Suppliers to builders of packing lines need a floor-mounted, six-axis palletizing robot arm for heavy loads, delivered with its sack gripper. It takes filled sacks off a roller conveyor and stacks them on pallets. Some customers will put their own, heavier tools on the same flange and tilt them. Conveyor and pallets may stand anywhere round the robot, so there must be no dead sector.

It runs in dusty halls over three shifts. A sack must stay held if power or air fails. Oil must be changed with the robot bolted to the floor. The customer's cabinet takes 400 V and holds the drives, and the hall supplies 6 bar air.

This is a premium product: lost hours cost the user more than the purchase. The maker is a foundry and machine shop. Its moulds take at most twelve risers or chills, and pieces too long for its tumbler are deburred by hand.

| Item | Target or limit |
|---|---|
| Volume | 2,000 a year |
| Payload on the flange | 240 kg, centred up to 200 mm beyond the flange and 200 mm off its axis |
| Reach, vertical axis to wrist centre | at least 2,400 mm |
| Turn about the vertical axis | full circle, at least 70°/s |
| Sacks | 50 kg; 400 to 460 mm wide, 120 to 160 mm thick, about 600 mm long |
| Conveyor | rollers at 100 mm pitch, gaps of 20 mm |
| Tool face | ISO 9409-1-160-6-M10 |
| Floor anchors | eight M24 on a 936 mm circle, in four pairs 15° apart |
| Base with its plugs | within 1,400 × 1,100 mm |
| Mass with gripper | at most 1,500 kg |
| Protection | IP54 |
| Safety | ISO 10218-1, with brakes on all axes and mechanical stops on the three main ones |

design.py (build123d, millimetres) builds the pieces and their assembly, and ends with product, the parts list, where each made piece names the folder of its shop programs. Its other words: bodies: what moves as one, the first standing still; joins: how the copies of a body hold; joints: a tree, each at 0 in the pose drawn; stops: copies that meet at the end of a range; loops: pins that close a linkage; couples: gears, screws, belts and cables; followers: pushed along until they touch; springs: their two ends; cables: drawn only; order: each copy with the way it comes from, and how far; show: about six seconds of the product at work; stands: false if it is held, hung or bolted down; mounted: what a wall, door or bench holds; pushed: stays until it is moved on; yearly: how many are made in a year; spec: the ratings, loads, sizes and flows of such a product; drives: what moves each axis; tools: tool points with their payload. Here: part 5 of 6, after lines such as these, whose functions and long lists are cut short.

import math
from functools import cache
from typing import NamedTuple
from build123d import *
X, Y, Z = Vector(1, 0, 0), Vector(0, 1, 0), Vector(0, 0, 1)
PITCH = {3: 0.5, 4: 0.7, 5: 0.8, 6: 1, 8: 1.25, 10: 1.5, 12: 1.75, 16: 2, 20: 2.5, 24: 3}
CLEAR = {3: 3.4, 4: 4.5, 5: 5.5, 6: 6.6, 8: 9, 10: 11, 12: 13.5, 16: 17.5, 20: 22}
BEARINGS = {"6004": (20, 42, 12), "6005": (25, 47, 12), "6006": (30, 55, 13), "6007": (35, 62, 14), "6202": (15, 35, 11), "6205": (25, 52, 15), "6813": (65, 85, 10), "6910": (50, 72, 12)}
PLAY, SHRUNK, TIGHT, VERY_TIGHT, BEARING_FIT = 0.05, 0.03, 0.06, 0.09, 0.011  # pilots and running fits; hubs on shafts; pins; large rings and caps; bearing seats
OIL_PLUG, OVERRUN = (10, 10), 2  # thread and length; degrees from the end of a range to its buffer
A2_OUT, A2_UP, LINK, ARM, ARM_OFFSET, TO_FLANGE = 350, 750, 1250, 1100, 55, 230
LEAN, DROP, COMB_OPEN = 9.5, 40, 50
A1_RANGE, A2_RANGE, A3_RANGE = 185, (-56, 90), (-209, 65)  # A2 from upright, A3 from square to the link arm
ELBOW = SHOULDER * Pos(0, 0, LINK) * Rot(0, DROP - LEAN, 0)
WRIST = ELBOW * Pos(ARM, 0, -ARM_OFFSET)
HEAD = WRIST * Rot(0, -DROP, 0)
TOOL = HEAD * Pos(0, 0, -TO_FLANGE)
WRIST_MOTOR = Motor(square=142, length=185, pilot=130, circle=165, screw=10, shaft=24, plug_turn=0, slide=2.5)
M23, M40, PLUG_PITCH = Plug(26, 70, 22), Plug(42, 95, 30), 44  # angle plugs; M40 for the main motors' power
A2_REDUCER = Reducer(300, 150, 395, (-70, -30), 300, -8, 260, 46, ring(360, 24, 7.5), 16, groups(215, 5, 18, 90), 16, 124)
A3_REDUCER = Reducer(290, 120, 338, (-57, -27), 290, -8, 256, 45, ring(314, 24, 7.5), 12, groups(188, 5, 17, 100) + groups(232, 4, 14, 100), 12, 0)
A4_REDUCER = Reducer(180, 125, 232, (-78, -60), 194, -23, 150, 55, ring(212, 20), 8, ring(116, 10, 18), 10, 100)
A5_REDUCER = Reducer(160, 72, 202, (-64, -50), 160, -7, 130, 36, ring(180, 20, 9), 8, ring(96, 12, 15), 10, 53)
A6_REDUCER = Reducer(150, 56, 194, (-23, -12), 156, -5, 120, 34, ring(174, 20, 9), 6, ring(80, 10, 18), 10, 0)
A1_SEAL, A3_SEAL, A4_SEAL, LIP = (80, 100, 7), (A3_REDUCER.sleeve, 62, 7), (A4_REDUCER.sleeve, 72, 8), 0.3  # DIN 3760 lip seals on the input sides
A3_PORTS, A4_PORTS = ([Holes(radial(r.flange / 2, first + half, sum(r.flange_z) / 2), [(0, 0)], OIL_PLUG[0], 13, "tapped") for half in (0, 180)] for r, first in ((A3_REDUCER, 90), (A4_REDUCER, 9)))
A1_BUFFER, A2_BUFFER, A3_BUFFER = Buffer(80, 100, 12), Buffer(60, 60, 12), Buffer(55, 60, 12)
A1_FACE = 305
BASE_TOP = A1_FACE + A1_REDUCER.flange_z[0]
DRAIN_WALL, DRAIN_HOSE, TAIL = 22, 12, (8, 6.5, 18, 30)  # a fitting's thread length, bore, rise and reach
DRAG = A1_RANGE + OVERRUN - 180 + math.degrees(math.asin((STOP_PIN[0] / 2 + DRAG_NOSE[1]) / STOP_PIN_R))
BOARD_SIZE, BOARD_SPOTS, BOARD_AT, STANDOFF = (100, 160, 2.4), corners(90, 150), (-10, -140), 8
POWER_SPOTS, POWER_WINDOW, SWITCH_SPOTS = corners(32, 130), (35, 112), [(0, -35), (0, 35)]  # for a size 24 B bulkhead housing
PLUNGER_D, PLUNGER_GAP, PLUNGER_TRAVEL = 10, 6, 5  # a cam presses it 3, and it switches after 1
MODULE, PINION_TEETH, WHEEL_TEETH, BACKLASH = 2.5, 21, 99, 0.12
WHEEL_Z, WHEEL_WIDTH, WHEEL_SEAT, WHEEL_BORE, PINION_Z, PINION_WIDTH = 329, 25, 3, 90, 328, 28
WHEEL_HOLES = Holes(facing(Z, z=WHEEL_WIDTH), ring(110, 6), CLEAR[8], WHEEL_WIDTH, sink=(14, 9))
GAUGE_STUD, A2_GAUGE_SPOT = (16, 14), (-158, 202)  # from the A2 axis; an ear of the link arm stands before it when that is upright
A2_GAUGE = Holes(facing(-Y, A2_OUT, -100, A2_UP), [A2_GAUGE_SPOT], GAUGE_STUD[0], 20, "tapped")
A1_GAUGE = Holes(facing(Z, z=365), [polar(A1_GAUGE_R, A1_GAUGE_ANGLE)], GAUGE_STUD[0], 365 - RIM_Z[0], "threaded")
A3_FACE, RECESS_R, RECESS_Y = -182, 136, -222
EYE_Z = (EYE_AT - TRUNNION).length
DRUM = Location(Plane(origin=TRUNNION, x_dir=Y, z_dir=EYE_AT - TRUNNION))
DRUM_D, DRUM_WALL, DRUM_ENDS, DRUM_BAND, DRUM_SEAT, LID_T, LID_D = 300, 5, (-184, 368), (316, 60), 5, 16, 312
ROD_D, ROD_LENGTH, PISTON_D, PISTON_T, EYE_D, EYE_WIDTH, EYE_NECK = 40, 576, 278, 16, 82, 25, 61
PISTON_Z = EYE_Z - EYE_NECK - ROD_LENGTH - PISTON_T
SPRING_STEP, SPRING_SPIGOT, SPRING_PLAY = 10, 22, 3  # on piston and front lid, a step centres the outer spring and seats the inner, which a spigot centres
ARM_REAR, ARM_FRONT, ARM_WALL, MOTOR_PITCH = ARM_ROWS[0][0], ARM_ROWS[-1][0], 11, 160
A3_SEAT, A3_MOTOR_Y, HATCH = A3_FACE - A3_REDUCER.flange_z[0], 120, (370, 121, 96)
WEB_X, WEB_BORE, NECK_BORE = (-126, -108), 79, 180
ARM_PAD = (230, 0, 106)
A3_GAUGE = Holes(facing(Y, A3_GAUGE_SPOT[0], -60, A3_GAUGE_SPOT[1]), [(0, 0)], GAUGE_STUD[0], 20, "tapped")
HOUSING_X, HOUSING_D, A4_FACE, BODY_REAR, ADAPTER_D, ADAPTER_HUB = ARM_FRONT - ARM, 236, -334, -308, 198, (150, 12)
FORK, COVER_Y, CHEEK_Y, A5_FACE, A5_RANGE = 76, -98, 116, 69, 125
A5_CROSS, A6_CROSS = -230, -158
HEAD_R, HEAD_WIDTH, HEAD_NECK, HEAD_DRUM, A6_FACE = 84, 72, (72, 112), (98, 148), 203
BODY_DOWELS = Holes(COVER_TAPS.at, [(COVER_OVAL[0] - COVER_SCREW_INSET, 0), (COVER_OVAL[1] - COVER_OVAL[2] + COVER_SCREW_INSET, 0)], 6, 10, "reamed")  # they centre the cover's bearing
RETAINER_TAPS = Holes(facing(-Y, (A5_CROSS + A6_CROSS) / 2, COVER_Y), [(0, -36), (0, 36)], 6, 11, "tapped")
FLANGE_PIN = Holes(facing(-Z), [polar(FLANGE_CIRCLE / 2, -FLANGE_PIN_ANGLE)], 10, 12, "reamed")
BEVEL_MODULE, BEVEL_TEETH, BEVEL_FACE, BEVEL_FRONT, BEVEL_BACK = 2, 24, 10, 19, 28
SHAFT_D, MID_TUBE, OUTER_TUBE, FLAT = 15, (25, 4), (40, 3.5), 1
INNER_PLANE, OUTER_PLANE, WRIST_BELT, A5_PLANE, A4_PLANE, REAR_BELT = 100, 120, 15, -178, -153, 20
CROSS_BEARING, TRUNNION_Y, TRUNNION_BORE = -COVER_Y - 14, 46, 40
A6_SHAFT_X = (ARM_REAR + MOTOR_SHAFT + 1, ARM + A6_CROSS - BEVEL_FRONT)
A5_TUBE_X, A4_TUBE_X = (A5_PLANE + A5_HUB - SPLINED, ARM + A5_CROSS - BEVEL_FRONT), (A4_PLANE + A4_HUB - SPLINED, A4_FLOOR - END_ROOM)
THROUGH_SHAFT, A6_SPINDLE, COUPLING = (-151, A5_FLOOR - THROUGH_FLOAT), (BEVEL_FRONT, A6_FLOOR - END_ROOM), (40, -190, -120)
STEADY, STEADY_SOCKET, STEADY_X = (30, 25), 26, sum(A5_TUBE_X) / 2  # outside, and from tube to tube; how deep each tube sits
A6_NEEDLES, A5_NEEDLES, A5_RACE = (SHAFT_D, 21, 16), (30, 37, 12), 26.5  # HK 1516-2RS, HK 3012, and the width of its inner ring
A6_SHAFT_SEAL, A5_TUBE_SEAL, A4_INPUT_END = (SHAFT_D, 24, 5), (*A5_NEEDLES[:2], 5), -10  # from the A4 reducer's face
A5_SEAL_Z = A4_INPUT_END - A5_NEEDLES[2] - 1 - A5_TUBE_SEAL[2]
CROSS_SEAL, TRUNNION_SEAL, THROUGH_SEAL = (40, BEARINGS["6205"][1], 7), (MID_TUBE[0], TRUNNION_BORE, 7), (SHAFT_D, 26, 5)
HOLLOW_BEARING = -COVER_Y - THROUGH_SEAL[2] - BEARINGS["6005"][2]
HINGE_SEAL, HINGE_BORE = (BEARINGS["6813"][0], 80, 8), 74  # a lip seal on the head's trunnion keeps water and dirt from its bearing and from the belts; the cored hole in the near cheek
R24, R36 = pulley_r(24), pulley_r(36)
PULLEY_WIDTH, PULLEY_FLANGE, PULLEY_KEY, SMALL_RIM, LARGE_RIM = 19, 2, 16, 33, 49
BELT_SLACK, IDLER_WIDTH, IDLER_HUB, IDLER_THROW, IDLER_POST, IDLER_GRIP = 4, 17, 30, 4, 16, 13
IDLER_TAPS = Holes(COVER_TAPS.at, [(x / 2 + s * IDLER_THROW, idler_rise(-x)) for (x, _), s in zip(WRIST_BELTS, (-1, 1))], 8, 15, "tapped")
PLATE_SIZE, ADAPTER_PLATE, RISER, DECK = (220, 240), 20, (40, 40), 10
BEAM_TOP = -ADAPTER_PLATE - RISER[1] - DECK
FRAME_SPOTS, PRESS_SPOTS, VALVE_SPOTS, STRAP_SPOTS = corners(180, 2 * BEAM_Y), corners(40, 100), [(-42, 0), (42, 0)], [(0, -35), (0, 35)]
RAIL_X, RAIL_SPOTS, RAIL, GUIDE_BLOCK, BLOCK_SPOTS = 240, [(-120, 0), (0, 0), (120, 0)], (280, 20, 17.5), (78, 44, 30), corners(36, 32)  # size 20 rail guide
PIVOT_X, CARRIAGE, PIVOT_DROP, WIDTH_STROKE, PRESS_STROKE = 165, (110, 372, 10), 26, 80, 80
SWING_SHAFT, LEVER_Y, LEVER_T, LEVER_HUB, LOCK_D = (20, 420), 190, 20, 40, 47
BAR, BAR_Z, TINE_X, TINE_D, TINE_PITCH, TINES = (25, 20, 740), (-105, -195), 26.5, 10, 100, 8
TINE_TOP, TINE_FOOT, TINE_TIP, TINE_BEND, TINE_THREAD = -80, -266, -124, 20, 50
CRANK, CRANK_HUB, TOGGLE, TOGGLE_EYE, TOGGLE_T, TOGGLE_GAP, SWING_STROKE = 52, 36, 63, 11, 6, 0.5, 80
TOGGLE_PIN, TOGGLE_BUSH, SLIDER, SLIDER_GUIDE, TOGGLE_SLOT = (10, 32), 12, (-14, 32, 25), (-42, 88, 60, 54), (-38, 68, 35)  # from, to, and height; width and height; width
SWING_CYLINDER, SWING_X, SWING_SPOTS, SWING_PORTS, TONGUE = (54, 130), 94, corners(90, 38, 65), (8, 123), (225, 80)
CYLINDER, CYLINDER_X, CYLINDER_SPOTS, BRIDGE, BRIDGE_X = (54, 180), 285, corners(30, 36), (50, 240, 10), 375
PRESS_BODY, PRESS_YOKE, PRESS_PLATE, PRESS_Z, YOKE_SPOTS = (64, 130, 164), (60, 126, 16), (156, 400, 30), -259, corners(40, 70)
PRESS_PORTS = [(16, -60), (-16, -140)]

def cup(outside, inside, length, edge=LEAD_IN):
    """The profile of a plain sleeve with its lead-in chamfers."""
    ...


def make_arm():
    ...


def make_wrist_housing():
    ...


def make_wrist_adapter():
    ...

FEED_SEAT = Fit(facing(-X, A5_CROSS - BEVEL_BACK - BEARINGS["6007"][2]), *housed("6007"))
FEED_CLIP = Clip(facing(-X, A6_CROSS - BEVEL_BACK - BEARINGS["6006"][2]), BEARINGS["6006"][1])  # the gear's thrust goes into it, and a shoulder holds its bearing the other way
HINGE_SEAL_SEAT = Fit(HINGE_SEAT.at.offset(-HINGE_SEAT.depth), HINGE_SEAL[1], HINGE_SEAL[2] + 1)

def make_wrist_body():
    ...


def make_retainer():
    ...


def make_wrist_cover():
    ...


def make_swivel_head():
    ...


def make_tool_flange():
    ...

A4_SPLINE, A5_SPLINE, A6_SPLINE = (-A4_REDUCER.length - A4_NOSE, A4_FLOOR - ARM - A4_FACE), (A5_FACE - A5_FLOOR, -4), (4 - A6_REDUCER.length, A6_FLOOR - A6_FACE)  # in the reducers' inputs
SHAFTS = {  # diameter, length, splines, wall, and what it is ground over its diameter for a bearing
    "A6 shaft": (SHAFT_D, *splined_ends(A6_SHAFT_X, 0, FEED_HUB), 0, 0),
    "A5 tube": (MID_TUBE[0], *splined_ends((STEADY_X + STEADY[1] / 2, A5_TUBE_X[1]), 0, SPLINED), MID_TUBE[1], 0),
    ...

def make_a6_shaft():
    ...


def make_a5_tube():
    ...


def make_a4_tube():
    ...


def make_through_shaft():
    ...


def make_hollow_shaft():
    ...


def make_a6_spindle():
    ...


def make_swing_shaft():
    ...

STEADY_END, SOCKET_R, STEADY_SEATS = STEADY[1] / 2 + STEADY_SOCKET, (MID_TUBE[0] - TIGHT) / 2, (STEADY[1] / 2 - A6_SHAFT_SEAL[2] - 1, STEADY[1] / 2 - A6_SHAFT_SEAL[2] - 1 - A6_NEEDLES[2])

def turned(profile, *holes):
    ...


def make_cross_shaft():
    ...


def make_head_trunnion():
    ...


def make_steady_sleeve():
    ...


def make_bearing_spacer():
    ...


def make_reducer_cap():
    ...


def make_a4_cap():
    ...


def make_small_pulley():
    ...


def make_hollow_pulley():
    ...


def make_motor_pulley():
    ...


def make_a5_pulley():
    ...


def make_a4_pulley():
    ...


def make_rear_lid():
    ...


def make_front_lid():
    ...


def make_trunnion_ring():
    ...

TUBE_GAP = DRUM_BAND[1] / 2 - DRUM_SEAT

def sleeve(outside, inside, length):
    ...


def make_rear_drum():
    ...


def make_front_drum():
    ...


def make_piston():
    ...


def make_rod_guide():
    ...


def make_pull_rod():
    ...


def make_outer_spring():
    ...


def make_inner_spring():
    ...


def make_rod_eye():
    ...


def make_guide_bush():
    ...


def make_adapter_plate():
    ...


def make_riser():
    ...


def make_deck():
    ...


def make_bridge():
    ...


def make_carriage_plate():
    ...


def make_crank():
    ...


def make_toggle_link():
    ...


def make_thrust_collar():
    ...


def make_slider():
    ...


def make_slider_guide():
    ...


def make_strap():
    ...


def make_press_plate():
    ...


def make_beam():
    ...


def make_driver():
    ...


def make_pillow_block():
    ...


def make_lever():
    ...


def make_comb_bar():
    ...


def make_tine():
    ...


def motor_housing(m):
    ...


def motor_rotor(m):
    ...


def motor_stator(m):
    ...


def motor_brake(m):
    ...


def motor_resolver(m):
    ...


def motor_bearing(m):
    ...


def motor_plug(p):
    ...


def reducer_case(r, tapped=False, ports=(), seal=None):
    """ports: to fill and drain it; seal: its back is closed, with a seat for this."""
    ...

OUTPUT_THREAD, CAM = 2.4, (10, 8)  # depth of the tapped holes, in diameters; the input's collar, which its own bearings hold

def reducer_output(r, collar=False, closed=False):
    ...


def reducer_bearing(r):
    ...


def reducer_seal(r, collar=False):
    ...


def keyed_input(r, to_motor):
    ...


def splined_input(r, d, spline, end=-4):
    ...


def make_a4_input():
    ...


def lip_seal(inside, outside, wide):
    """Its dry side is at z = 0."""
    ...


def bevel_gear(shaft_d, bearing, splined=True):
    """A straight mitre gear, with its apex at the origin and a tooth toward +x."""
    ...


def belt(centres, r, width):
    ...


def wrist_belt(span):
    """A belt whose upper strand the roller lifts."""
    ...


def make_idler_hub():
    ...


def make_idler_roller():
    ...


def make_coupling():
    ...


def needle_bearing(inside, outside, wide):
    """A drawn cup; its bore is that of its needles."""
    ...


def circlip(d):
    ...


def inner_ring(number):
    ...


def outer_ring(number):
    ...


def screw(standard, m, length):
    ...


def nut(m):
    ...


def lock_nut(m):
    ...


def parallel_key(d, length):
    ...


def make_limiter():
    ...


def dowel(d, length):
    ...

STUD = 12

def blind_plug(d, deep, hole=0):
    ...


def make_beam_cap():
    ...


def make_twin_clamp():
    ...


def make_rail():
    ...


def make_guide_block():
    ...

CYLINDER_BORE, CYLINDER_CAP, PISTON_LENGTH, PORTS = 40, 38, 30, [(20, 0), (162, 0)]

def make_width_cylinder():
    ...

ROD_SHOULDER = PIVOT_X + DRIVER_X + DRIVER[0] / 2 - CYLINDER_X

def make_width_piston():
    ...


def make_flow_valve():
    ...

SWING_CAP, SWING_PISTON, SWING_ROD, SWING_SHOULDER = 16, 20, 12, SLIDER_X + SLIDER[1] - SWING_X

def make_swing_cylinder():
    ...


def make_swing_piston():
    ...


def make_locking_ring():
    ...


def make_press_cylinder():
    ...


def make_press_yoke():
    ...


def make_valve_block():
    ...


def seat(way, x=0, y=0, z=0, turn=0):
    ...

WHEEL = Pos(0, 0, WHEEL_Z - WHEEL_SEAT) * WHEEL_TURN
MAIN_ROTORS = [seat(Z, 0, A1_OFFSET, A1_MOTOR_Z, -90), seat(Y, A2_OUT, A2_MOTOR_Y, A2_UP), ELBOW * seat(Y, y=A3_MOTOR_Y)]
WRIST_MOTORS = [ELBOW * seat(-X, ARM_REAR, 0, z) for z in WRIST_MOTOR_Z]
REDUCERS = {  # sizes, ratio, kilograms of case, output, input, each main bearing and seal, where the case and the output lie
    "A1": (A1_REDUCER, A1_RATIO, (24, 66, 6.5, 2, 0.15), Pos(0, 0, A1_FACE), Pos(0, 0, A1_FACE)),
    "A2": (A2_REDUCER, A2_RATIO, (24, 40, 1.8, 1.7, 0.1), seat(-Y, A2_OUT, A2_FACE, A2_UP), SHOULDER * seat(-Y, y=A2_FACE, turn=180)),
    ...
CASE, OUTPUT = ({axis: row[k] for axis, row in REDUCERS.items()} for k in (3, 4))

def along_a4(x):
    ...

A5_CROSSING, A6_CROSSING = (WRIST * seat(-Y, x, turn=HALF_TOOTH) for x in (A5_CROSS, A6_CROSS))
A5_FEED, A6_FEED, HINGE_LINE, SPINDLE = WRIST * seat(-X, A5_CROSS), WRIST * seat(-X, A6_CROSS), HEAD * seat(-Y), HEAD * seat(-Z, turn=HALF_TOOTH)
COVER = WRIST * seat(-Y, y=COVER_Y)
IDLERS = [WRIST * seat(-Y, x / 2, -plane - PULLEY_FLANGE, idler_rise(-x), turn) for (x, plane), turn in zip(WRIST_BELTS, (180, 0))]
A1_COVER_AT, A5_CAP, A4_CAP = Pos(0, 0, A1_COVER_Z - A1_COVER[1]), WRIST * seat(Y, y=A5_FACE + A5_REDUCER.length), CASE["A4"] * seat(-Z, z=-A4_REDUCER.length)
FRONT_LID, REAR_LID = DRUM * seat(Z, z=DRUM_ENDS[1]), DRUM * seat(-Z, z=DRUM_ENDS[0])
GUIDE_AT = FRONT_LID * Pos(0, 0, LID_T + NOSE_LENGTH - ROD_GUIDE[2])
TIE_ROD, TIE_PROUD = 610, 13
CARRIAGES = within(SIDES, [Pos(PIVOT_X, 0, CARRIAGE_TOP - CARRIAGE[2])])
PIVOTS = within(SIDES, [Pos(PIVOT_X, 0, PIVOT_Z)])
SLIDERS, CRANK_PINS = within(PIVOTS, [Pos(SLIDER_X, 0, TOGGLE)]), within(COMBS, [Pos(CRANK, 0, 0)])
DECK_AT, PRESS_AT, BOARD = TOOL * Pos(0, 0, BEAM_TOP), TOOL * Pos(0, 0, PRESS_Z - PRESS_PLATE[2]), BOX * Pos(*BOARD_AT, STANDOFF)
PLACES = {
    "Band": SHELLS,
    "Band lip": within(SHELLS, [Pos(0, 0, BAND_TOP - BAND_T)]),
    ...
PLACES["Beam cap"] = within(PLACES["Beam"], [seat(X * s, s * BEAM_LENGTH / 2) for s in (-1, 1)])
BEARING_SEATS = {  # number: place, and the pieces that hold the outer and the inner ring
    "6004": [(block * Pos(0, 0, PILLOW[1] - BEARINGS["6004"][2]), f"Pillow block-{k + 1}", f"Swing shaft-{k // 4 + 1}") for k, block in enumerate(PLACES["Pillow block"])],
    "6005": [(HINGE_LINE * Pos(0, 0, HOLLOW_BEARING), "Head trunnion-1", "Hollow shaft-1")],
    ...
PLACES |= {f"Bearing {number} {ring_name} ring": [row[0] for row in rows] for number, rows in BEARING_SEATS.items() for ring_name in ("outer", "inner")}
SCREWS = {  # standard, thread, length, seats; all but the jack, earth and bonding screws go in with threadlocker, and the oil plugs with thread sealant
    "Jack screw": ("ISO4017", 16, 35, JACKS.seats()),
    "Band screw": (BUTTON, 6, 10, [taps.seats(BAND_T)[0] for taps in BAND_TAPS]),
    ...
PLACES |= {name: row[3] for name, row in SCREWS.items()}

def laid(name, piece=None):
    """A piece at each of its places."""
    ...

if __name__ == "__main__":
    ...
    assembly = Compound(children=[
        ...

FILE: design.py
        DRUM * make_trunnion_ring(),  # Trunnion ring-1
        DRUM * Pos(0, 0, DRUM_ENDS[0]) * make_rear_drum(),  # Rear drum-1
        DRUM * Pos(0, 0, TUBE_GAP) * make_front_drum(),  # Front drum-1
        REAR_LID * make_rear_lid(),  # Rear lid-1
        FRONT_LID * make_front_lid(),  # Front lid-1
        GUIDE_AT * make_rod_guide(),  # Rod guide-1
        *laid("Guide bush", make_guide_bush()),  # Guide bush
        *laid("Tie rod", screw("ROD", 12, TIE_ROD)),  # Tie rod
        *laid("Tie nut", nut(12)),  # Tie nut
        *laid("Lid plug"),  # Lid plug
        DRUM * Pos(0, 0, PISTON_Z) * make_piston(),  # Piston-1
        *laid("Piston screw"),  # Piston screw
        DRUM * Pos(0, 0, PISTON_Z + PISTON_T) * make_pull_rod(),  # Pull rod-1
        DRUM * Pos(0, 0, PISTON_Z + PISTON_T) * make_outer_spring(),  # Outer spring-1
        DRUM * Pos(0, 0, PISTON_Z + PISTON_T + SPRING_STEP) * make_inner_spring(),  # Inner spring-1
        DRUM * Pos(0, 0, EYE_Z) * make_rod_eye(),  # Rod eye-1

        CASE["A3"] * reducer_case(A3_REDUCER, ports=A3_PORTS, seal=A3_SEAL),  # A3 reducer case-1
        CASE["A3"] * Pos(0, 0, -A3_REDUCER.length - A3_SEAL[2]) * lip_seal(*A3_SEAL),  # A3 input seal-1
        CASE["A3"] * reducer_seal(A3_REDUCER),  # A3 shaft seal-1
        OUTPUT["A3"] * reducer_output(A3_REDUCER, closed=True),  # A3 reducer output-1
        *laid("A3 main bearing", reducer_bearing(A3_REDUCER)),  # A3 main bearing
        CASE["A3"] * keyed_input(A3_REDUCER, A3_MOTOR_Y - A3_FACE),  # A3 reducer input-1
        *laid("A3 case screw"),  # A3 case screw
        *laid("A3 output screw"),  # A3 output screw
        ELBOW * make_arm(),  # Arm-1
        ELBOW * seat(Y, HATCH[0], HATCH[1], -ARM_OFFSET) * blind_plug(HATCH[2], 12),  # Hatch plug-1
        ELBOW * Pos(ARM_PAD) * make_twin_clamp(),  # Twin clamp-1
        *laid("Arm plug"),  # Arm plug
        *laid("Wrist motor housing", motor_housing(WRIST_MOTOR)),  # Wrist motor housing
        *laid("Wrist motor stator", motor_stator(WRIST_MOTOR)),  # Wrist motor stator
        *laid("Wrist motor rotor", motor_rotor(WRIST_MOTOR)),  # Wrist motor rotor
        *laid("Wrist motor brake", motor_brake(WRIST_MOTOR)),  # Wrist motor brake
        *laid("Wrist motor resolver", motor_resolver(WRIST_MOTOR)),  # Wrist motor resolver
        *laid("Wrist motor bearing", motor_bearing(WRIST_MOTOR)),  # Wrist motor bearing
        *laid("Wrist motor plug", motor_plug(M23)),  # Wrist motor plug
        *laid("Wrist motor screw"),  # Wrist motor screw
        *laid("Motor pulley", make_motor_pulley()),  # Motor pulley
        *laid("Arm belt", belt(MOTOR_PITCH, R36, REAR_BELT)),  # Arm belt
        along_a4(A4_PLANE) * make_a4_pulley(),  # A4 pulley-1
        along_a4(A5_PLANE) * make_a5_pulley(),  # A5 pulley-1
        along_a4(COUPLING[1]) * make_coupling(),  # Coupling-1
        along_a4(A4_TUBE_X[0]) * make_a4_tube(),  # A4 tube-1
        *laid("A5 tube", make_a5_tube()),  # A5 tube
        along_a4(A6_SHAFT_X[0]) * make_a6_shaft(),  # A6 shaft-1
        along_a4(STEADY_X) * make_steady_sleeve(),  # Steady sleeve-1
        along_a4(STEADY_X + STEADY_SEATS[1]) * needle_bearing(*A6_NEEDLES),  # A6 needle bearing-1
        along_a4(STEADY_X + STEADY_SEATS[0]) * lip_seal(*A6_SHAFT_SEAL),  # A6 shaft lip seal-1
        *laid("Set screw"),  # Set screw

        WRIST * seat(X, HOUSING_X) * make_wrist_housing(),  # Wrist housing-1
        CASE["A4"] * reducer_case(A4_REDUCER, ports=A4_PORTS),  # A4 reducer case-1
        CASE["A4"] * reducer_seal(A4_REDUCER, collar=True),  # A4 shaft seal-1
        OUTPUT["A4"] * reducer_output(A4_REDUCER, collar=True),  # A4 reducer output-1
        *laid("A4 main bearing", reducer_bearing(A4_REDUCER)),  # A4 main bearing
        CASE["A4"] * make_a4_input(),  # A4 reducer input-1
        CASE["A4"] * Pos(0, 0, A4_INPUT_END - A5_NEEDLES[2]) * needle_bearing(*A5_NEEDLES),  # A5 needle bearing-1
        CASE["A4"] * Pos(0, 0, A5_SEAL_Z) * lip_seal(*A5_TUBE_SEAL),  # A5 tube seal-1
        CASE["A4"] * Pos(0, 0, A5_SEAL_Z - 4) * turned(cup(A5_NEEDLES[0], MID_TUBE[0] - SHRUNK, A5_RACE)),  # A5 inner ring-1
        A4_CAP * make_a4_cap(),  # A4 cap-1
        A4_CAP * seat(-Z, z=A4_SEAL[2]) * lip_seal(*A4_SEAL),  # A4 input seal-1
        *laid("A4 case screw"),  # A4 case screw
        *laid("Wrist screw"),  # Wrist screw
        *laid("A4 output screw"),  # A4 output screw
        OUTPUT["A4"] * make_wrist_adapter(),  # Wrist adapter-1
        *laid("Adapter screw"),  # Adapter screw
        WRIST * make_wrist_body(),  # Wrist body-1
        COVER * make_wrist_cover(),  # Wrist cover-1
        *laid("Cover screw"),  # Cover screw
        *laid("Cover dowel", dowel(BODY_DOWELS.d, 16)),  # Cover dowel
        *laid("Bevel gear", bevel_gear(SHAFT_D, "6205", splined=False)),  # Bevel gear
        *laid("Splined bevel gear", bevel_gear(SHAFT_D, "6006")),  # Splined bevel gear
        *laid("Bearing clip", circlip(FEED_CLIP.d)),  # Bearing clip
        *laid("Hollow bevel gear", bevel_gear(MID_TUBE[0], "6007")),  # Hollow bevel gear
        *laid("Cross shaft", make_cross_shaft()),  # Cross shaft
        *laid("Cross seal", lip_seal(*CROSS_SEAL)),  # Cross seal
        WRIST * Location(RETAINER_TAPS.at) * make_retainer(),  # Retainer-1
        *laid("Retainer screw"),  # Retainer screw
        WRIST * Location(FEED_SEAT.at) * make_bearing_spacer(),  # Bearing spacer-1
        *laid("Small pulley", make_small_pulley()),  # Small pulley
        *laid("Pulley key", parallel_key(SHAFT_D, PULLEY_KEY)),  # Pulley key
        HINGE_LINE * Pos(0, 0, INNER_PLANE) * make_hollow_pulley(),  # Hollow pulley-1
        WRIST * seat(-Y, A5_CROSS, -OUTER_PLANE - 3) * wrist_belt(-A5_CROSS),  # A5 belt-1
        WRIST * seat(-Y, A6_CROSS, -INNER_PLANE - 3) * wrist_belt(-A6_CROSS),  # A6 belt-1
        *laid("Idler hub", make_idler_hub()),  # Idler hub
        *laid("Idler roller", make_idler_roller()),  # Idler roller
        WRIST * IDLER_TAPS.seats()[0] * sleeve(IDLER_POST, CLEAR[8], OUTER_PLANE - INNER_PLANE),  # Idler post-1
        *laid("A5 idler screw"),  # A5 idler screw
        *laid("A6 idler screw"),  # A6 idler screw
        WRIST * seat(Y, y=THROUGH_SHAFT[0]) * make_through_shaft(),  # Through shaft-1
        HINGE_LINE * Pos(0, 0, BEVEL_FRONT) * make_hollow_shaft(),  # Hollow shaft-1
        HINGE_LINE * seat(-Z, z=HOLLOW_BEARING - 1) * lip_seal(*TRUNNION_SEAL),  # Trunnion seal-1
        HINGE_LINE * seat(-Z, z=INNER_PLANE + PULLEY_WIDTH) * lip_seal(*THROUGH_SEAL),  # Through shaft seal-1
        SPINDLE * Pos(0, 0, A6_SPINDLE[0]) * make_a6_spindle(),  # A6 spindle-1

        CASE["A5"] * reducer_case(A5_REDUCER),  # A5 reducer case-1
        CASE["A5"] * reducer_seal(A5_REDUCER),  # A5 shaft seal-1
        OUTPUT["A5"] * reducer_output(A5_REDUCER),  # A5 reducer output-1
        *laid("A5 main bearing", reducer_bearing(A5_REDUCER)),  # A5 main bearing
        CASE["A5"] * splined_input(A5_REDUCER, SHAFT_D, A5_SPLINE),  # A5 reducer input-1
        A5_CAP * make_reducer_cap(),  # Reducer cap-1
        *laid("A5 case screw"),  # A5 case screw
        *laid("A5 output screw"),  # A5 output screw
        HEAD * make_swivel_head(),  # Swivel head-1
        HINGE_LINE * Pos(0, 0, TRUNNION_Y) * make_head_trunnion(),  # Head trunnion-1
        WRIST * Location(HINGE_SEAL_SEAT.at) * seat(-Z, z=HINGE_SEAL[2] - HINGE_SEAL_SEAT.depth) * lip_seal(*HINGE_SEAL),  # Hinge seal-1
        CASE["A6"] * reducer_case(A6_REDUCER),  # A6 reducer case-1
        CASE["A6"] * reducer_seal(A6_REDUCER),  # A6 shaft seal-1
        OUTPUT["A6"] * reducer_output(A6_REDUCER, closed=True),  # A6 reducer output-1
        *laid("A6 main bearing", reducer_bearing(A6_REDUCER)),  # A6 main bearing
        SPINDLE * Pos(0, 0, A6_FACE) * splined_input(A6_REDUCER, SHAFT_D, A6_SPLINE),  # A6 reducer input-1
        *laid("A6 case screw"),  # A6 case screw
        TOOL * make_tool_flange(),  # Tool flange-1
        *laid("Flange screw"),  # Flange screw

        *laid("Bearing 6004 outer ring", outer_ring("6004")),  # Bearing 6004 outer ring
        *laid("Bearing 6004 inner ring", inner_ring("6004")),  # Bearing 6004 inner ring
        *laid("Bearing 6005 outer ring", outer_ring("6005")),  # Bearing 6005 outer ring
        *laid("Bearing 6005 inner ring", inner_ring("6005")),  # Bearing 6005 inner ring
        *laid("Bearing 6006 outer ring", outer_ring("6006")),  # Bearing 6006 outer ring
        *laid("Bearing 6006 inner ring", inner_ring("6006")),  # Bearing 6006 inner ring
        *laid("Bearing 6007 outer ring", outer_ring("6007")),  # Bearing 6007 outer ring
        *laid("Bearing 6007 inner ring", inner_ring("6007")),  # Bearing 6007 inner ring
        *laid("Bearing 6202 outer ring", outer_ring("6202")),  # Bearing 6202 outer ring
        *laid("Bearing 6202 inner ring", inner_ring("6202")),  # Bearing 6202 inner ring
        *laid("Bearing 6205 outer ring", outer_ring("6205")),  # Bearing 6205 outer ring
        *laid("Bearing 6205 inner ring", inner_ring("6205")),  # Bearing 6205 inner ring
        *laid("Bearing 6813 outer ring", outer_ring("6813")),  # Bearing 6813 outer ring
        *laid("Bearing 6813 inner ring", inner_ring("6813")),  # Bearing 6813 inner ring
        *laid("Bearing 6910 outer ring", outer_ring("6910")),  # Bearing 6910 outer ring
        *laid("Bearing 6910 inner ring", inner_ring("6910")),  # Bearing 6910 inner ring

        TOOL * Pos(0, 0, -ADAPTER_PLATE) * make_adapter_plate(),  # Adapter plate-1
        TOOL * FLANGE_PIN.seats(-10)[0] * dowel(FLANGE_PIN.d, 20),  # Tool dowel-1
        *laid("Tool screw"),  # Tool screw
        *laid("Riser", make_riser()),  # Riser
        DECK_AT * make_deck(),  # Deck-1
        *laid("Beam", make_beam()),  # Beam
        *laid("Beam cap", make_beam_cap()),  # Beam cap
        *laid("Frame screw"),  # Frame screw
        *laid("Strap", make_strap()),  # Strap
        *laid("Strap screw"),  # Strap screw
        DECK_AT * Pos(0, 0, DECK) * make_valve_block(),  # Valve block-1
        *laid("Valve screw"),  # Valve screw
        DECK_AT * make_press_cylinder(),  # Press cylinder-1
        DECK_AT * make_press_yoke(),  # Press yoke-1
        PRESS_AT * make_press_plate(),  # Press plate-1
        *laid("Limiter", make_limiter()),  # Limiter
        *laid("Press screw"),  # Press screw
        *laid("Press plate screw"),  # Press plate screw
        *laid("Rail", make_rail()),  # Rail
        *laid("Guide block", make_guide_block()),  # Guide block
        *laid("Rail screw"),  # Rail screw
        *laid("Bridge", make_bridge()),  # Bridge
        *laid("Bridge screw"),  # Bridge screw
        *laid("Width cylinder", make_width_cylinder()),  # Width cylinder
        *laid("Width piston", make_width_piston()),  # Width piston
        *laid("Flow valve", make_flow_valve()),  # Flow valve

        *laid("Cylinder screw"),  # Cylinder screw
        *laid("Carriage plate", make_carriage_plate()),  # Carriage plate
        *laid("Block screw"),  # Block screw
        *laid("Driver", make_driver()),  # Driver
        *laid("Driver screw"),  # Driver screw
        *laid("Piston nut", lock_nut(12)),  # Piston nut
        *laid("Pillow block", make_pillow_block()),  # Pillow block
        *laid("Swing cylinder", make_swing_cylinder()),  # Swing cylinder
        *laid("Swing piston", make_swing_piston()),  # Swing piston
        *laid("Slider guide", make_slider_guide()),  # Slider guide
        *laid("Slider", make_slider()),  # Slider
        *laid("Toggle link", make_toggle_link()),  # Toggle link
        *laid("Toggle pin", dowel(*TOGGLE_PIN)),  # Toggle pin
        *laid("Toggle bush", sleeve(TOGGLE_BUSH, TOGGLE_PIN[0] + PLAY, LEVER_T)),  # Toggle bush
        *laid("Crank", make_crank()),  # Crank
        *laid("Toggle screw"),  # Toggle screw
        *laid("Carriage screw"),  # Carriage screw
        *laid("Swing shaft", make_swing_shaft()),  # Swing shaft
        *laid("Thrust collar", make_thrust_collar()),  # Thrust collar
        *laid("Lever", make_lever()),  # Lever
        *laid("Locking ring", make_locking_ring()),  # Locking ring
        *laid("Comb bar", make_comb_bar()),  # Comb bar
        *laid("Bar screw"),  # Bar screw
        *laid("Tine", make_tine()),  # Tine
        *laid("Tine nut", nut(10)),  # Tine nut
    ])


# The product

def copies(name, share=0, shares=1):
    """The names of a piece's copies, or of one of several like sets of them."""
    count = len(PLACES.get(name, [name])) // shares
    return [f"{name}-{share * count + k + 1}" for k in range(count)]


def all_of(*names, share=0, shares=1):
    return [copy for name in names for copy in copies(name, share, shares)]


def point(frame, x=0, y=0, z=0):
    return [round(v, 3) for v in (frame * Pos(x, y, z)).position]


def heading(frame, way=Z):
    return [round(v, 6) for v in (frame * Pos(Vector(way).normalized())).position - frame.position]


def made(name, material, finish, **words):
    return {name: {"folder": name.lower().replace(" ", "_"), "material": material, "finish": finish, **words}}


def bought(name, sold_as, finish, material, grams, **words):
    return {name: {"bought": sold_as, "finish": finish, "material": material, "grams": round(grams), **words}}


def threads(d, start, end, spots=((0, 0),), male=False, at=Location()):
    return [{"male": male, "d": d, "pitch": PITCH[d], "from": point(at, u, v, start), "to": point(at, u, v, end)} for u, v in spots]


def planned(*patterns):
    return [thread for h in patterns for thread in threads(h.d, 0, -h.depth, h.spots, at=Location(h.at))]


ORANGE, BLACK, SILVER, RED, BRIGHT, DARK = "#f2690d paint", "black paint", "#c3c6ca paint", "#b5162c paint", "zinc steel", "blackened steel"
IRON, CAST_ALLOY, ALLOY, EXTRUDED, MILD, C45, STAINLESS = "ductile iron", "aluminium A356", "aluminium 6061-T6", "aluminium 6063-T6", "mild steel S235", "steel C45", "stainless steel 304"
MOTOR_PARTS = {"housing": (0.27, BLACK, "aluminium"), "stator": (0.4, "copper", "steel"), "rotor": (0.21, "steel", "steel"), "brake": (0.08, DARK, "steel"), "resolver": (0.012, "copper", "steel"),
               "bearing": (0.008, "steel", "steel"), "plug": (0.006, "nickel", "brass")}  # share of the mass, finish, material
MOTORS = {"Main": ("AC servo motor 600 V 4.4 kW, 36 Nm and 20 A at standstill, with shaft seal, 24 V brake, resolver and PTC thermal protector", 28000), "Wrist": ("AC servo motor 600 V 2.6 kW, 9 Nm, with slotted flange, 24 V brake, resolver and PTC thermal protector", 13000)}
REDUCER_THREADS = {"A1 reducer input": threads(8, WHEEL_Z - A1_FACE, WHEEL_Z - A1_FACE - 16, WHEEL_HOLES.spots), "A2 reducer case": threads(16, *A2_REDUCER.flange_z, A2_REDUCER.case_spots),
                   **{f"{axis} reducer output": threads(r.output_screw, 0, -OUTPUT_THREAD * r.output_screw, r.output_spots) for axis, (r, *_) in REDUCERS.items() if not r.output_grip},
                   "A3 reducer case": planned(*A3_PORTS), "A4 reducer case": planned(*A4_PORTS)}
REDUCER_NAMES = {axis: f"cycloidal reducer {ratio}:1, size {r.body}, with main bearings and seals" for axis, (r, ratio, *_) in REDUCERS.items()}
SWING_UNIT, IDLER_UNIT = "compact pneumatic cylinder 40 x 80, cushioned, with position sensors", "toothed tension roller HTD 8M, 24 teeth, 17 wide, on an eccentric hub"
SCREW_FINISH = {"A2 case screw": ORANGE, "A3 case screw": ORANGE, "A3 output screw": ORANGE, "Bracket screw": ORANGE, "Lid plug": DARK, "Clamp screw": DARK, "Gland screw": DARK, "Band screw": DARK, "Hood screw": DARK, "Wrist screw": DARK, "A4 case screw": DARK}

PIECES = {}
for rows in (
        made("Base", IRON, ORANGE), made("Column", IRON, ORANGE, threads=planned(A1_GAUGE, A2_GAUGE)), made("Bracket", IRON, ORANGE), made("Link arm", IRON, ORANGE), made("Arm", CAST_ALLOY, ORANGE, threads=planned(A3_GAUGE)),
        *[made(name, "steel DC01", BLACK) for name in ("Band", "Band lip", "Band plate")], made("Ring tie", MILD, BRIGHT),
        made("Cam ring", EXTRUDED, "#9a9da1 paint"), made("Range cam", C45, DARK), made("Ring block", ALLOY, "aluminium"), made("Cable tube", MILD, DARK), made("Gauge guard", MILD, BLACK),
        made("Gauge cartridge", "free-cutting steel 11SMnPb30", BRIGHT, threads=threads(GAUGE_STUD[0], -GAUGE_STUD[1], -4, male=True)),
        made("A1 cover", ALLOY, "aluminium"), made("Drag ring", "structural steel S355", DARK), made("Drag block", "structural steel S355", DARK), made("Stop pin", "alloy steel 42CrMo4", DARK), made("A4 cap", ALLOY, "aluminium"),
        made("Pinion", "case-hardening steel 16MnCr5", "steel"), made("Centre wheel", "case-hardening steel 16MnCr5", "steel"),
        made("Box tray", "steel DC01", BLACK), made("Box hood", "steel DC01", BLACK), made("Switch guard", "steel DC01", BLACK), made("Connector panel", "aluminium 5052-H32", "aluminium"), made("Resolver board", "FR4", "green"),
        made("Trunnion ring", IRON, BLACK), made("Rear drum", MILD, BLACK), made("Front drum", MILD, BLACK), made("Rear lid", IRON, BLACK), made("Front lid", IRON, BLACK), made("Piston", IRON, DARK), made("Rod guide", "structural steel S355", DARK),
        made("Pull rod", "structural steel S355", "chrome"), made("Outer spring", "spring steel", "spring steel"), made("Inner spring", "spring steel", "spring steel"), made("Eye pin", "alloy steel 42CrMo4", DARK),
        made("Trunnion pin", "alloy steel 42CrMo4", DARK),
        made("Wrist housing", ALLOY, SILVER), made("Wrist adapter", C45, SILVER), made("Wrist body", CAST_ALLOY, SILVER), made("Wrist cover", CAST_ALLOY, SILVER), made("Swivel head", CAST_ALLOY, SILVER),
        made("Head trunnion", C45, "steel"), made("Reducer cap", ALLOY, SILVER), made("Tool flange", C45, "nickel"), made("Cross shaft", C45, "steel"),
        made("Retainer", MILD, BRIGHT), made("Bearing spacer", MILD, "steel"), made("Steady sleeve", "alloy steel 42CrMo4", "steel"),
        *[made(name, STAINLESS if name == "Swing shaft" else C45, "steel") for name in SHAFTS],
        *[made(f"{name} pulley", "aluminium 7075-T6", "aluminium") for name in ("Motor", "A4", "A5", "Small", "Hollow")],
        *[made(name, ALLOY, "aluminium") for name in ("Adapter plate", "Riser", "Deck", "Strap", "Bridge", "Carriage plate", "Driver", "Pillow block", "Crank")],
        made("Thrust collar", STAINLESS, "steel"), made("Slider guide", EXTRUDED, "aluminium"), made("Slider", "brass C360", "brass"), made("Toggle link", "structural steel S355", BRIGHT),
        made("Beam", EXTRUDED, "aluminium"), made("Lever", ALLOY, RED), made("Comb bar", ALLOY, "aluminium"), made("Tine", STAINLESS, "stainless steel", threads=threads(TINE_D, TINE_TOP - TINE_THREAD, TINE_TOP, [(TINE_X, 0)], male=True)), made("Press plate", "HDPE", "white plastic"),

        *[bought(f"{size} motor {part}", sold_as, finish, material, share * grams) for size, (sold_as, grams) in MOTORS.items() for part, (share, finish, material) in MOTOR_PARTS.items()],
        bought("Main motor power plug", MOTORS["Main"][0], "nickel", "brass", 420), bought("A3 input seal", REDUCER_NAMES["A3"], "black rubber", "rubber FKM", 18),
        *[bought(f"{axis} {part}", REDUCER_NAMES[axis], finish, material, kilos * 1000, threads=REDUCER_THREADS.get(f"{axis} {part}", []))
          for axis, (r, ratio, masses, *_) in REDUCERS.items() for outside in [SILVER if r.body < 200 else ORANGE]
          for kilos, (part, finish, material) in zip(masses, (("reducer case", outside, "steel"), ("reducer output", outside, "steel"), ("reducer input", "steel", "steel"), ("main bearing", "steel", "steel"),
                                                              ("shaft seal", "black rubber", "rubber FKM")))],
        *[bought(f"Bearing {number} {ring_name} ring", f"BEARING {number}", "steel", "steel", share * wide * (outside ** 2 - inside ** 2) / 240)
          for number, (inside, outside, wide) in BEARINGS.items() for ring_name, share in (("outer", 0.65), ("inner", 0.35))],
        bought("Bevel gear", "mitre gear, module 2, 24 teeth, bore 15, hardened", "steel", "steel", 130),
        bought("Splined bevel gear", "mitre gear, module 2, 24 teeth, splined bore 15 x 0.8 x 17, hardened", "steel", "steel", 145),
        bought("Hollow bevel gear", "mitre gear, module 2, 24 teeth, splined bore 25 x 0.8 x 29, hardened", "steel", "steel", 120),
        bought("Arm belt", "toothed belt HTD 608-8M-20", "black rubber", "rubber CR", 68), bought("A5 belt", "toothed belt HTD 656-8M-15, aramid cord", "black rubber", "rubber CR", 55),
        bought("A6 belt", "toothed belt HTD 512-8M-15, aramid cord", "black rubber", "rubber CR", 43), bought("Coupling", "rigid shaft coupling 24 / 15, keyed", DARK, "steel", 480),
        bought("Idler hub", IDLER_UNIT, "steel", "steel", 85), bought("Idler roller", IDLER_UNIT, "steel", "steel", 220), bought("Idler post", "spacer sleeve 9 x 16 x 20", BRIGHT, "steel", 22),
        bought("A6 needle bearing", "drawn cup needle roller bearing HK 1516-2RS, greased", "steel", "steel", 15), bought("A5 needle bearing", "drawn cup needle roller bearing HK 3012", "steel", "steel", 24),
        bought("A5 inner ring", "hardened inner ring IR 25 x 30 x 26.5", "steel", "steel", 45),
        bought("Toggle bush", "plain bush 10 x 12 x 20, PTFE lined", "bronze", "bronze", 5),
        bought("Trunnion bush", "flanged plain bush 35 x 39 x 16, PTFE lined", "bronze", "bronze", 36), bought("Guide bush", "self-lubricating plain bush 40 x 50 x 40", "bronze", "bronze", 250),
        bought("Rod eye", "weld-on rod end, bore 35, with PTFE-lined spherical plain bearing", DARK, "steel", 950),
        bought("Trunnion clip", "internal circlip DIN 472 68 x 2.5", DARK, "spring steel", 20, flexible=True), bought("Bearing clip", "internal circlip DIN 472 55 x 2", DARK, "spring steel", 9, flexible=True),
        *[bought(name, "radial shaft seal DIN 3760 {} x {} x {}".format(*size), "black rubber", "rubber FKM", grams) for name, size, grams in (
            ("A1 tube seal", A1_SEAL, 35), ("A4 input seal", A4_SEAL, 22), ("A5 tube seal", A5_TUBE_SEAL, 4), ("A6 shaft lip seal", A6_SHAFT_SEAL, 3), ("Cross seal", CROSS_SEAL, 11),
            ("Trunnion seal", TRUNNION_SEAL, 9), ("Hinge seal", HINGE_SEAL, 22), ("Through shaft seal", THROUGH_SEAL, 3))],
        bought("Cable entry", "slit cable entry plate, 9 ways", "black rubber", "rubber EPDM", 230), bought("Box seal", "self-adhesive sponge strip 10 x 8", "black rubber", "foam EPDM", 18),
        bought("Beam cap", "end cap for profile 40 x 80", "black plastic", "PA6", 18),
        *[bought(name, f"stop buffer {b.d} x {b.high}, M{b.thread}", "black rubber", "polyurethane", grams, threads=threads(b.thread, -STUD, 0, male=True))
          for name, b, grams in (("A1 buffer", A1_BUFFER, 720), ("A2 buffer", A2_BUFFER, 270), ("Buffer", A3_BUFFER, 230))],
        *[bought(f"Drain {kind}", f"push-on hose {kind} 8 mm, M10 taper thread", "brass", "brass", grams, threads=threads(OIL_PLUG[0], -TAIL[0], 0, male=True)) for kind, grams in (("elbow", 36), ("tail", 17))],
        bought("Hatch plug", "ribbed blanking plug 96", "black plastic", "PA6", 140), bought("Panel plug", "ribbed blanking plug 44", "black plastic", "PA6", 25),
        bought("Band grommet", "cable grommet 50 / 46", "black rubber", "rubber NBR", 14), bought("Cable insert", "slit cable clamping insert 75, 9 ways", "black rubber", "rubber NBR", 80),
        bought("Earth lug", "crimp ring terminal M6, 6 mm2", "tin", "copper", 4), bought("Limiter", "flanged compression limiter M6 x 19", BRIGHT, "steel", 6),
        bought("Pulley key", "parallel key DIN 6885 A 5 x 5 x 16", "steel", "steel", 3),
        bought("Grommet", "cable grommet 14 / 7", "black rubber", "rubber NBR", 4), bought("Inner gland", "flanged conduit gland 55", "black plastic", "PA6", 130), bought("Outer gland", "flanged conduit gland 72", "black plastic", "PA6", 190),
        bought("Conduit clamp", "conduit holder 72", "black plastic", "PA6", 230), bought("Inner clamp", "conduit holder 55", "black plastic", "PA6", 190), bought("Twin clamp", "twin conduit holder 55 / 72", "black plastic", "PA6", 520),
        bought("Power plug", "heavy-duty motor connector, size 24 B, six modules of 3 x 40 A 690 V and 4 x 10 A", "grey paint", "aluminium", 900),
        bought("Data plug", "round angle connector, 17 poles, M16", "nickel", "brass", 210, threads=threads(16, -STUD, 0, male=True)),
        bought("Air inlet", "air elbow 12 mm, M16, 10 bar", "nickel", "brass", 120, threads=threads(16, -STUD, 0, male=True)),
        bought("Range switch", "multiple limit switch, 3 plungers, 24 V", "grey paint", "aluminium", 1050, threads=threads(6, 0, 14, SWITCH_SPOTS)),
        bought("Switch plunger", "multiple limit switch, 3 plungers, 24 V", "steel", "steel", 17),
        bought("Rail", "linear rail guide 20 x 280", "steel", "steel", 620), bought("Guide block", "linear rail guide 20 x 280", "#2f8f6a paint", "steel", 330, threads=threads(5, GUIDE_BLOCK[2], GUIDE_BLOCK[2] - 8, BLOCK_SPOTS)),
        bought("Width cylinder", "pneumatic cylinder 40 x 80 with position sensors", "aluminium", "aluminium", 900,
               threads=threads(5, CYLINDER[0] / 2, CYLINDER[0] / 2 - 9, [(BRIDGE_X - CYLINDER_X + u, v) for u, v in CYLINDER_SPOTS]) + threads(10, CYLINDER[0] / 2, CYLINDER[0] / 2 - 10, PORTS)),
        bought("Width piston", "pneumatic cylinder 40 x 80 with position sensors", "chrome", "steel", 380, threads=threads(12, ROD_SHOULDER - 34, ROD_SHOULDER, male=True, at=seat(X))),
        bought("Flow valve", "one-way flow control valve, M10", "black plastic", "PA6", 30, threads=threads(10, -8, 0, male=True)),
        bought("Swing cylinder", SWING_UNIT, "aluminium", "aluminium", 620, threads=threads(6, -SWING_CYLINDER[0] / 2, 12 - SWING_CYLINDER[0] / 2, SWING_SPOTS)
               + threads(10, SWING_CYLINDER[0] / 2, SWING_CYLINDER[0] / 2 - 10, [(x, 0) for x in SWING_PORTS], at=seat(-Y))),
        bought("Swing piston", SWING_UNIT, "chrome", "steel", 190, threads=threads(10, SWING_SHOULDER - 16, SWING_SHOULDER, male=True, at=seat(X))),
        bought("Press cylinder", "guided pneumatic cylinder 40 x 80", "aluminium", "aluminium", 2600, threads=threads(6, 0, -13, PRESS_SPOTS) + threads(10, PRESS_BODY[0] / 2, PRESS_BODY[0] / 2 - 10, PRESS_PORTS, at=seat(X))),
        bought("Press yoke", "guided pneumatic cylinder 40 x 80", "steel", "steel", 1300, threads=threads(6, PRESS_Z - BEAM_TOP, PRESS_Z - BEAM_TOP + PRESS_YOKE[2], YOKE_SPOTS)),
        bought("Valve block", "valve terminal, three 5/2 double-solenoid valves 24 V 1 W, with inlet check valve", "#2a6fd0 plastic", "aluminium", 420), bought("Locking ring", "shaft locking assembly 20 x 47", "steel", "steel", 210),
        {name: {"bought": f"{standard} M{m}x{length}", "finish": SCREW_FINISH.get(name, BRIGHT)} for name, (standard, m, length, _) in SCREWS.items()},
        {"Tie rod": {"bought": f"ROD M12x{TIE_ROD}", "finish": BLACK}, "Tie nut": {"bought": "ISO4032 M12", "finish": BLACK}, "Piston nut": {"bought": "ISO7040 M12"}, "Earth nut": {"bought": "ISO4032 M6"}, "Tine nut": {"bought": "ISO4032 M10"},
         "Lock nut": {"bought": "ISO4035 M16"},
         "Bracket dowel": {"bought": "ISO2338 12x30"}, "Tool dowel": {"bought": "ISO2338 10x20"}, "Cover dowel": {"bought": "ISO2338 6x16"}, "Toggle pin": {"bought": "ISO2338 10x32"}, "Standoff": {"bought": f"STANDOFF M3x{STANDOFF}"}}):
    PIECES |= rows

MOTOR_OF = {f"A{k + 1}": ("Main" if k < 3 else "Wrist", k % 3) for k in range(6)}


def motor(axis, *parts):
    size, k = MOTOR_OF[axis]
    return all_of(*(f"{size} motor {part}" for part in parts or [*MOTOR_PARTS, "power plug"]), share=k, shares=3)


def stator_side(axis):
    return motor(axis, "housing", "stator", "brake", "resolver", "bearing", "plug", "power plug", "screw")


def case_side(axis):
    return all_of(f"{axis} reducer case", f"{axis} shaft seal", f"{axis} case screw")


def output_side(axis):
    return all_of(f"{axis} reducer output", f"{axis} main bearing")


def reducer(axis):
    return all_of(f"{axis} reducer case", f"{axis} shaft seal", f"{axis} reducer input") + output_side(axis) + ["A3 input seal-1"] * (axis == "A3")


def of_side(k, *names):
    return all_of(*names, share=k, shares=2)


def some(name, *numbers):
    return [f"{name}-{k}" for k in numbers]


HANDS = ("front", "rear")
BODIES = {
    "base": all_of("Base", "Band", "Band lip", "Band plate", "Jack screw", "Band screw", "A1 cover", "A1 tube seal", "A1 cover screw", "A1 buffer", "Drain elbow", "Drain tail") + some("Oil plug", 4) + case_side("A1"),
    "drag ring": ["Drag ring-1", "Drag block-1"],
    "column": all_of("Column", "Cable tube", "Cable insert", "Stop pin", "Gauge guard", "Guard screw", "Cam ring", "Ring tie", "Seam screw", "Range cam", "Cam screw", "Ring block", "Ring screw", "A2 buffer",
                     "Inner gland", "Outer gland", "Gland screw", "A1 output screw", "Bracket", "Bracket dowel", "Bracket screw", "Trunnion pin", "Trunnion clip")
    + ["Earth lug-3", "Bonding screw-1"] + some("Gauge cartridge", 1, 2) + some("Oil plug", 1, 2, 3) + output_side("A1") + case_side("A2") + stator_side("A1") + stator_side("A2"),
    "centre wheel": all_of("A1 reducer input", "Centre wheel", "Wheel screw"),
    "A1 rotor": motor("A1", "rotor") + ["Pinion-1"],
    "link arm": all_of("Link arm", "Link plug", "Conduit clamp", "Inner clamp", "Eye pin", "Keeper screw", "A2 output screw", "A3 output screw") + copies("Clamp screw")[:6] + output_side("A2") + output_side("A3"),
    "A2 rotor": motor("A2", "rotor") + ["A2 reducer input-1"],
    "drum": all_of("Trunnion ring", "Trunnion bush", "Rear drum", "Front drum", "Rear lid", "Front lid", "Rod guide", "Guide bush", "Tie rod", "Tie nut", "Lid plug", "Outer spring", "Inner spring"),
    "pull rod": all_of("Pull rod", "Piston", "Piston screw", "Rod eye"),
    "arm": all_of("Arm", "Hatch plug", "Twin clamp", "Arm plug", "Arm belt", "Wrist housing", "Wrist screw", "A3 input seal", "A4 cap", "A4 input seal") + ["Gauge cartridge-3", "Earth lug-4", "Bonding screw-2"]
    + copies("Clamp screw")[6:] + copies("Buffer") + some("Oil plug", 5, 6, 7, 8) + case_side("A3") + case_side("A4") + [copy for axis in ("A3", "A4", "A5", "A6") for copy in stator_side(axis)],
    "A3 rotor": motor("A3", "rotor") + ["A3 reducer input-1"],
    "A4 rotor": motor("A4", "rotor") + ["Motor pulley-1", "Set screw-1"],
    "A5 rotor": motor("A5", "rotor") + ["Motor pulley-2", "Set screw-2"],
    "A4 tube": all_of("A4 tube", "A4 pulley", "A4 reducer input", "A5 needle bearing", "A5 tube seal"),
    "wrist": all_of("Wrist body", "Wrist adapter", "Adapter screw", "A4 output screw", "Wrist cover", "Cover screw", "Cover dowel", "A5 belt", "A6 belt", "Reducer cap", "Retainer", "Retainer screw", "Bearing spacer", "Cross seal", "Hinge seal",
                    "Idler hub", "Idler post", "A5 idler screw", "A6 idler screw") + ["Bearing clip-1"] + some("Oil plug", 9, 10) + output_side("A4") + case_side("A5"),
    "A5 tube": all_of("A5 tube", "A5 pulley", "A5 inner ring", "Steady sleeve", "A6 needle bearing", "A6 shaft lip seal") + ["Hollow bevel gear-1"],
    "A6 rotor": motor("A6", "rotor") + ["Coupling-1", "A6 shaft-1", "Pulley key-4", "Splined bevel gear-1"],
    "A5 cross shaft": ["Cross shaft-1", "Bevel gear-1", "Small pulley-1", "Pulley key-1", "Set screw-3"],
    "A6 cross shaft": ["Cross shaft-2", "Bevel gear-2", "Small pulley-2", "Pulley key-2", "Set screw-4"],
    "A5 idler": ["Idler roller-1"],
    "A6 idler": ["Idler roller-2"],
    "through shaft": ["Through shaft-1", "Small pulley-3", "Pulley key-3", "Set screw-5", "A5 reducer input-1"],
    "head": all_of("Swivel head", "Head trunnion", "Trunnion seal", "A5 output screw") + ["Bearing clip-2", "Oil plug-11"] + output_side("A5") + case_side("A6"),
    "hollow shaft": ["Hollow shaft-1", "Hollow pulley-1", "Through shaft seal-1", "Hollow bevel gear-2"],
    "spindle": ["A6 spindle-1", "Splined bevel gear-2", "A6 reducer input-1"],
    "flange": output_side("A6") + all_of("Tool flange", "Flange screw", "Adapter plate", "Tool dowel", "Tool screw", "Riser", "Deck", "Beam", "Beam cap", "Frame screw", "Strap", "Strap screw", "Valve block", "Valve screw",
                                         "Press cylinder", "Press screw", "Rail", "Rail screw", "Bridge", "Bridge screw", "Width cylinder", "Cylinder screw") + copies("Flow valve")[:6],
    "press": all_of("Press yoke", "Press plate", "Limiter", "Press plate screw"),
    **{f"plunger {k + 1}": [plunger] for k, plunger in enumerate(copies("Switch plunger"))},
    **{f"{hand} carriage": of_side(k, "Carriage plate", "Guide block", "Block screw", "Driver", "Driver screw", "Width piston", "Piston nut", "Pillow block", "Carriage screw", "Swing cylinder", "Slider guide", "Toggle screw")
       + copies("Flow valve", 3 + k, 5) for k, hand in enumerate(HANDS)},
    **{f"{hand} slider": of_side(k, "Swing piston", "Slider") + some("Toggle bush", 2 * k + 1) for k, hand in enumerate(HANDS)},
    **{f"{hand} toggle": of_side(k, "Toggle link", "Toggle pin") for k, hand in enumerate(HANDS)},
    **{f"{hand} comb": of_side(k, "Swing shaft", "Thrust collar", "Crank", "Lever", "Locking ring", "Comb bar", "Bar screw", "Tine", "Tine nut") + some("Toggle bush", 2 * k + 2) for k, hand in enumerate(HANDS)},
}
# In aluminium the outer rings also have retaining compound, since warmth loosens the fit
RING_FITS = [[f"Bearing {number} {ring_name} ring-{k + 1}", holder, "press"] for number, rows in BEARING_SEATS.items() for k, row in enumerate(rows) for ring_name, holder in zip(("outer", "inner"), row[1:])]
for ring_copy, holder, _ in RING_FITS:
    next(body for body in BODIES.values() if holder in body).append(ring_copy)

JOINS = [row for row in RING_FITS if row[1] not in ("Wrist cover-1", *copies("Swing shaft"))]  # the cover and the swing shafts are a push fit
JOINS += [[a, b, "press"] for a, b in (  # the pinion, the coupling, the pulleys, the collars and the cross shafts' gears are warmed and shrunk on, and ribbed plugs and rubber grip by their own give
    ("Cable tube-1", "Column-1"), ("Stop pin-1", "Column-1"), ("Pinion-1", "Main motor rotor-1"), ("Trunnion pin-1", "Column-1"), ("Trunnion pin-2", "Bracket-1"),
    ("Trunnion bush-1", "Trunnion ring-1"), ("Trunnion bush-2", "Trunnion ring-1"), ("Bracket dowel-1", "Column-1"), ("Bracket dowel-2", "Column-1"), ("Cover dowel-1", "Wrist body-1"), ("Cover dowel-2", "Wrist body-1"),
    ("Rod guide-1", "Front lid-1"), ("Guide bush-1", "Rod guide-1"), ("Guide bush-2", "Rod guide-1"), ("Hatch plug-1", "Arm-1"), ("Panel plug-1", "Connector panel-1"), ("Grommet-1", "Box hood-1"), ("Head trunnion-1", "Swivel head-1"), ("Reducer cap-1", "A5 reducer case-1"),
    ("A4 cap-1", "A4 reducer case-1"), ("A4 input seal-1", "A4 cap-1"), ("A1 tube seal-1", "A1 cover-1"), ("Bevel gear-1", "Cross shaft-1"), ("Bevel gear-2", "Cross shaft-2"),
    ("A5 needle bearing-1", "A4 reducer input-1"), ("A5 tube seal-1", "A4 reducer input-1"), ("A5 inner ring-1", "A5 tube-2"),
    *[(copy, "Steady sleeve-1") for copy in all_of("A5 tube", "A6 needle bearing", "A6 shaft lip seal")],
    ("Cross seal-1", "Wrist body-1"), ("Cross seal-2", "Wrist body-1"), ("Hinge seal-1", "Wrist body-1"), ("Trunnion seal-1", "Head trunnion-1"), ("Through shaft seal-1", "Hollow pulley-1"),
    ("Coupling-1", "Wrist motor rotor-3"), ("Coupling-1", "A6 shaft-1"), ("Motor pulley-1", "Wrist motor rotor-1"), ("Motor pulley-2", "Wrist motor rotor-2"),
    ("A4 pulley-1", "A4 tube-1"), ("A5 pulley-1", "A5 tube-1"), ("Hollow pulley-1", "Hollow shaft-1"), ("Hollow bevel gear-2", "Hollow shaft-1"), ("Splined bevel gear-2", "A6 spindle-1"),
    *zip(copies("Small pulley"), ("Cross shaft-1", "Cross shaft-2", "Through shaft-1")), ("Tool dowel-1", "Tool flange-1"), *zip(copies("Beam cap"), some("Beam", 1, 1, 2, 2)),
    *zip(copies("Thrust collar"), some("Swing shaft", 1, 1, 2, 2)),
    *zip(copies("Toggle bush"), ("Slider-1", "Crank-1", "Slider-2", "Crank-2")), *[(pin, link) for k in (0, 1) for pin in of_side(k, "Toggle pin") for link in of_side(k, "Toggle link")],
    ("Cable insert-1", "Cable tube-1"), *[(grommet, "Band plate-1") for grommet in copies("Band grommet")], *[(standoff, "Box tray-1") for standoff in copies("Standoff")])]
JOINS += [[lock, other, "press"] for k in (0, 1) for lock, hub in zip(of_side(k, "Locking ring"), of_side(k, "Lever", "Crank"))
          for other in (hub, f"Swing shaft-{k + 1}")]  # it slides on, and its screws draw its cones tight
JOINS += [[a, b, "glue"] for a, b in (("Box seal-1", "Box tray-1"), ("Box seal-2", "Box hood-1"))]
JOINS += [[a, b, "snap"] for a, b in zip(all_of("Trunnion clip", "Bearing clip"), ("Column-1", "Bracket-1", "Wrist body-1", "Swivel head-1"))]
JOINS += [[a, b, "weld"] for a, b in (("Rod eye-1", "Pull rod-1"), ("Drag block-1", "Drag ring-1"), *zip(copies("Band lip"), copies("Band")))]


def joint(name, on, moves, frame, way=Z, kind="hinge", **words):
    return {"name": name, "type": kind, "on": on, "moves": moves, "at": point(frame), "axis": heading(frame, way), **words}


RANGES = {"A1": [-A1_RANGE, A1_RANGE], "A2": [end - LEAN for end in A2_RANGE], "A3": [end - DROP + LEAN for end in A3_RANGE], "A4": [-350, 350], "A5": [-A5_RANGE - 90 + DROP, A5_RANGE - 90 + DROP], "A6": [-350, 350]}
JOINTS = [
    joint("A1", "base", "column", CASE["A1"], range=RANGES["A1"]), joint("A2", "column", "link arm", CASE["A2"], -Z, range=RANGES["A2"]), joint("A3", "link arm", "arm", CASE["A3"], -Z, range=RANGES["A3"]),
    joint("A4", "arm", "wrist", CASE["A4"], range=RANGES["A4"]), joint("A5", "wrist", "head", WRIST, Y, range=RANGES["A5"]), joint("A6", "head", "flange", CASE["A6"], range=RANGES["A6"]),
    joint("drum", "column", "drum", DRUM, X), joint("pull rod", "drum", "pull rod", FRONT_LID, kind="slide"),
    joint("drag ring", "base", "drag ring", Pos(0, 0, BASE_TOP), range=[-round(DRAG, 2), round(DRAG, 2)], lifts_off=True),
    *[joint(name, on, name, frame) for name, on, frame in (
        ("centre wheel", "column", WHEEL), ("A1 rotor", "column", MAIN_ROTORS[0]), ("A2 rotor", "column", MAIN_ROTORS[1]), ("A3 rotor", "arm", MAIN_ROTORS[2]), ("A4 rotor", "arm", WRIST_MOTORS[0]),
        ("A5 rotor", "arm", WRIST_MOTORS[1]), ("A6 rotor", "wrist", A6_FEED), ("A4 tube", "arm", along_a4(WEB_X[0]) * seat(-Z)), ("A5 tube", "wrist", A5_FEED), ("A5 cross shaft", "wrist", A5_CROSSING),
        ("A6 cross shaft", "wrist", A6_CROSSING), ("through shaft", "wrist", CASE["A5"]), ("hollow shaft", "head", HINGE_LINE), ("spindle", "head", SPINDLE),
        ("A5 idler", "wrist", IDLERS[0]), ("A6 idler", "wrist", IDLERS[1]))],
    *[joint(f"plunger {k + 1}", "base", f"plunger {k + 1}", place, -Z, "slide", range=[0, PLUNGER_TRAVEL]) for k, place in enumerate(PLACES["Switch plunger"])],
    joint("press", "flange", "press", DECK_AT, -Z, "slide", range=[0, PRESS_STROKE]),
    *[joint(f"{hand} width", "flange", f"{hand} carriage", CARRIAGES[k], X, "slide", range=[0, WIDTH_STROKE]) for k, hand in enumerate(HANDS)],
    *[joint(f"{hand} swing", f"{hand} carriage", f"{hand} slider", SLIDERS[k], X, "slide", range=[0, SWING_STROKE]) for k, hand in enumerate(HANDS)],
    *[joint(f"{hand} toggle", f"{hand} slider", f"{hand} toggle", SLIDERS[k], Y) for k, hand in enumerate(HANDS)],
    *[joint(f"{hand} comb", f"{hand} carriage", f"{hand} comb", PIVOTS[k], Y) for k, hand in enumerate(HANDS)]]

COUPLES = [
    *[{"follows": follower, "drive": axis, "ratio": -REDUCERS[axis][1], "between": [f"{axis} reducer input-1", f"{axis} reducer output-1"], "unit": True}
      for axis, follower in zip(REDUCERS, ("centre wheel", "A2 rotor", "A3 rotor", "A4 tube", "through shaft", "spindle"))],
    {"follows": "A1 rotor", "drive": "centre wheel", "ratio": -WHEEL_TEETH / PINION_TEETH, "between": ["Pinion-1", "Centre wheel-1"]},
    {"follows": "A4 rotor", "drive": "A4 tube", "between": ["Motor pulley-1", "A4 pulley-1"], "belt": "Arm belt-1"},
    {"follows": "A5 cross shaft", "drive": "through shaft", "between": ["Small pulley-1", "Small pulley-3"], "belt": "A5 belt-1"},
    {"follows": "A5 tube", "drive": "A5 cross shaft", "ratio": -1, "between": ["Hollow bevel gear-1", "Bevel gear-1"]},
    {"follows": "A5 rotor", "drive": "A5 tube", "between": ["Motor pulley-2", "A5 pulley-1"], "belt": "Arm belt-2"},
    {"follows": "hollow shaft", "drive": "spindle", "ratio": -1, "between": ["Hollow bevel gear-2", "Splined bevel gear-2"]},
    {"follows": "A6 cross shaft", "drive": "hollow shaft", "between": ["Small pulley-2", "Hollow pulley-1"], "belt": "A6 belt-1"},
    {"follows": "A6 rotor", "drive": "A6 cross shaft", "ratio": -1, "between": ["Splined bevel gear-1", "Bevel gear-2"]},
    *[{"follows": f"{axis} idler", "drive": f"{axis} cross shaft", "between": [f"Idler roller-{k}", f"Small pulley-{k}"], "belt": f"{axis} belt-1"} for k, axis in ((1, "A5"), (2, "A6"))]]
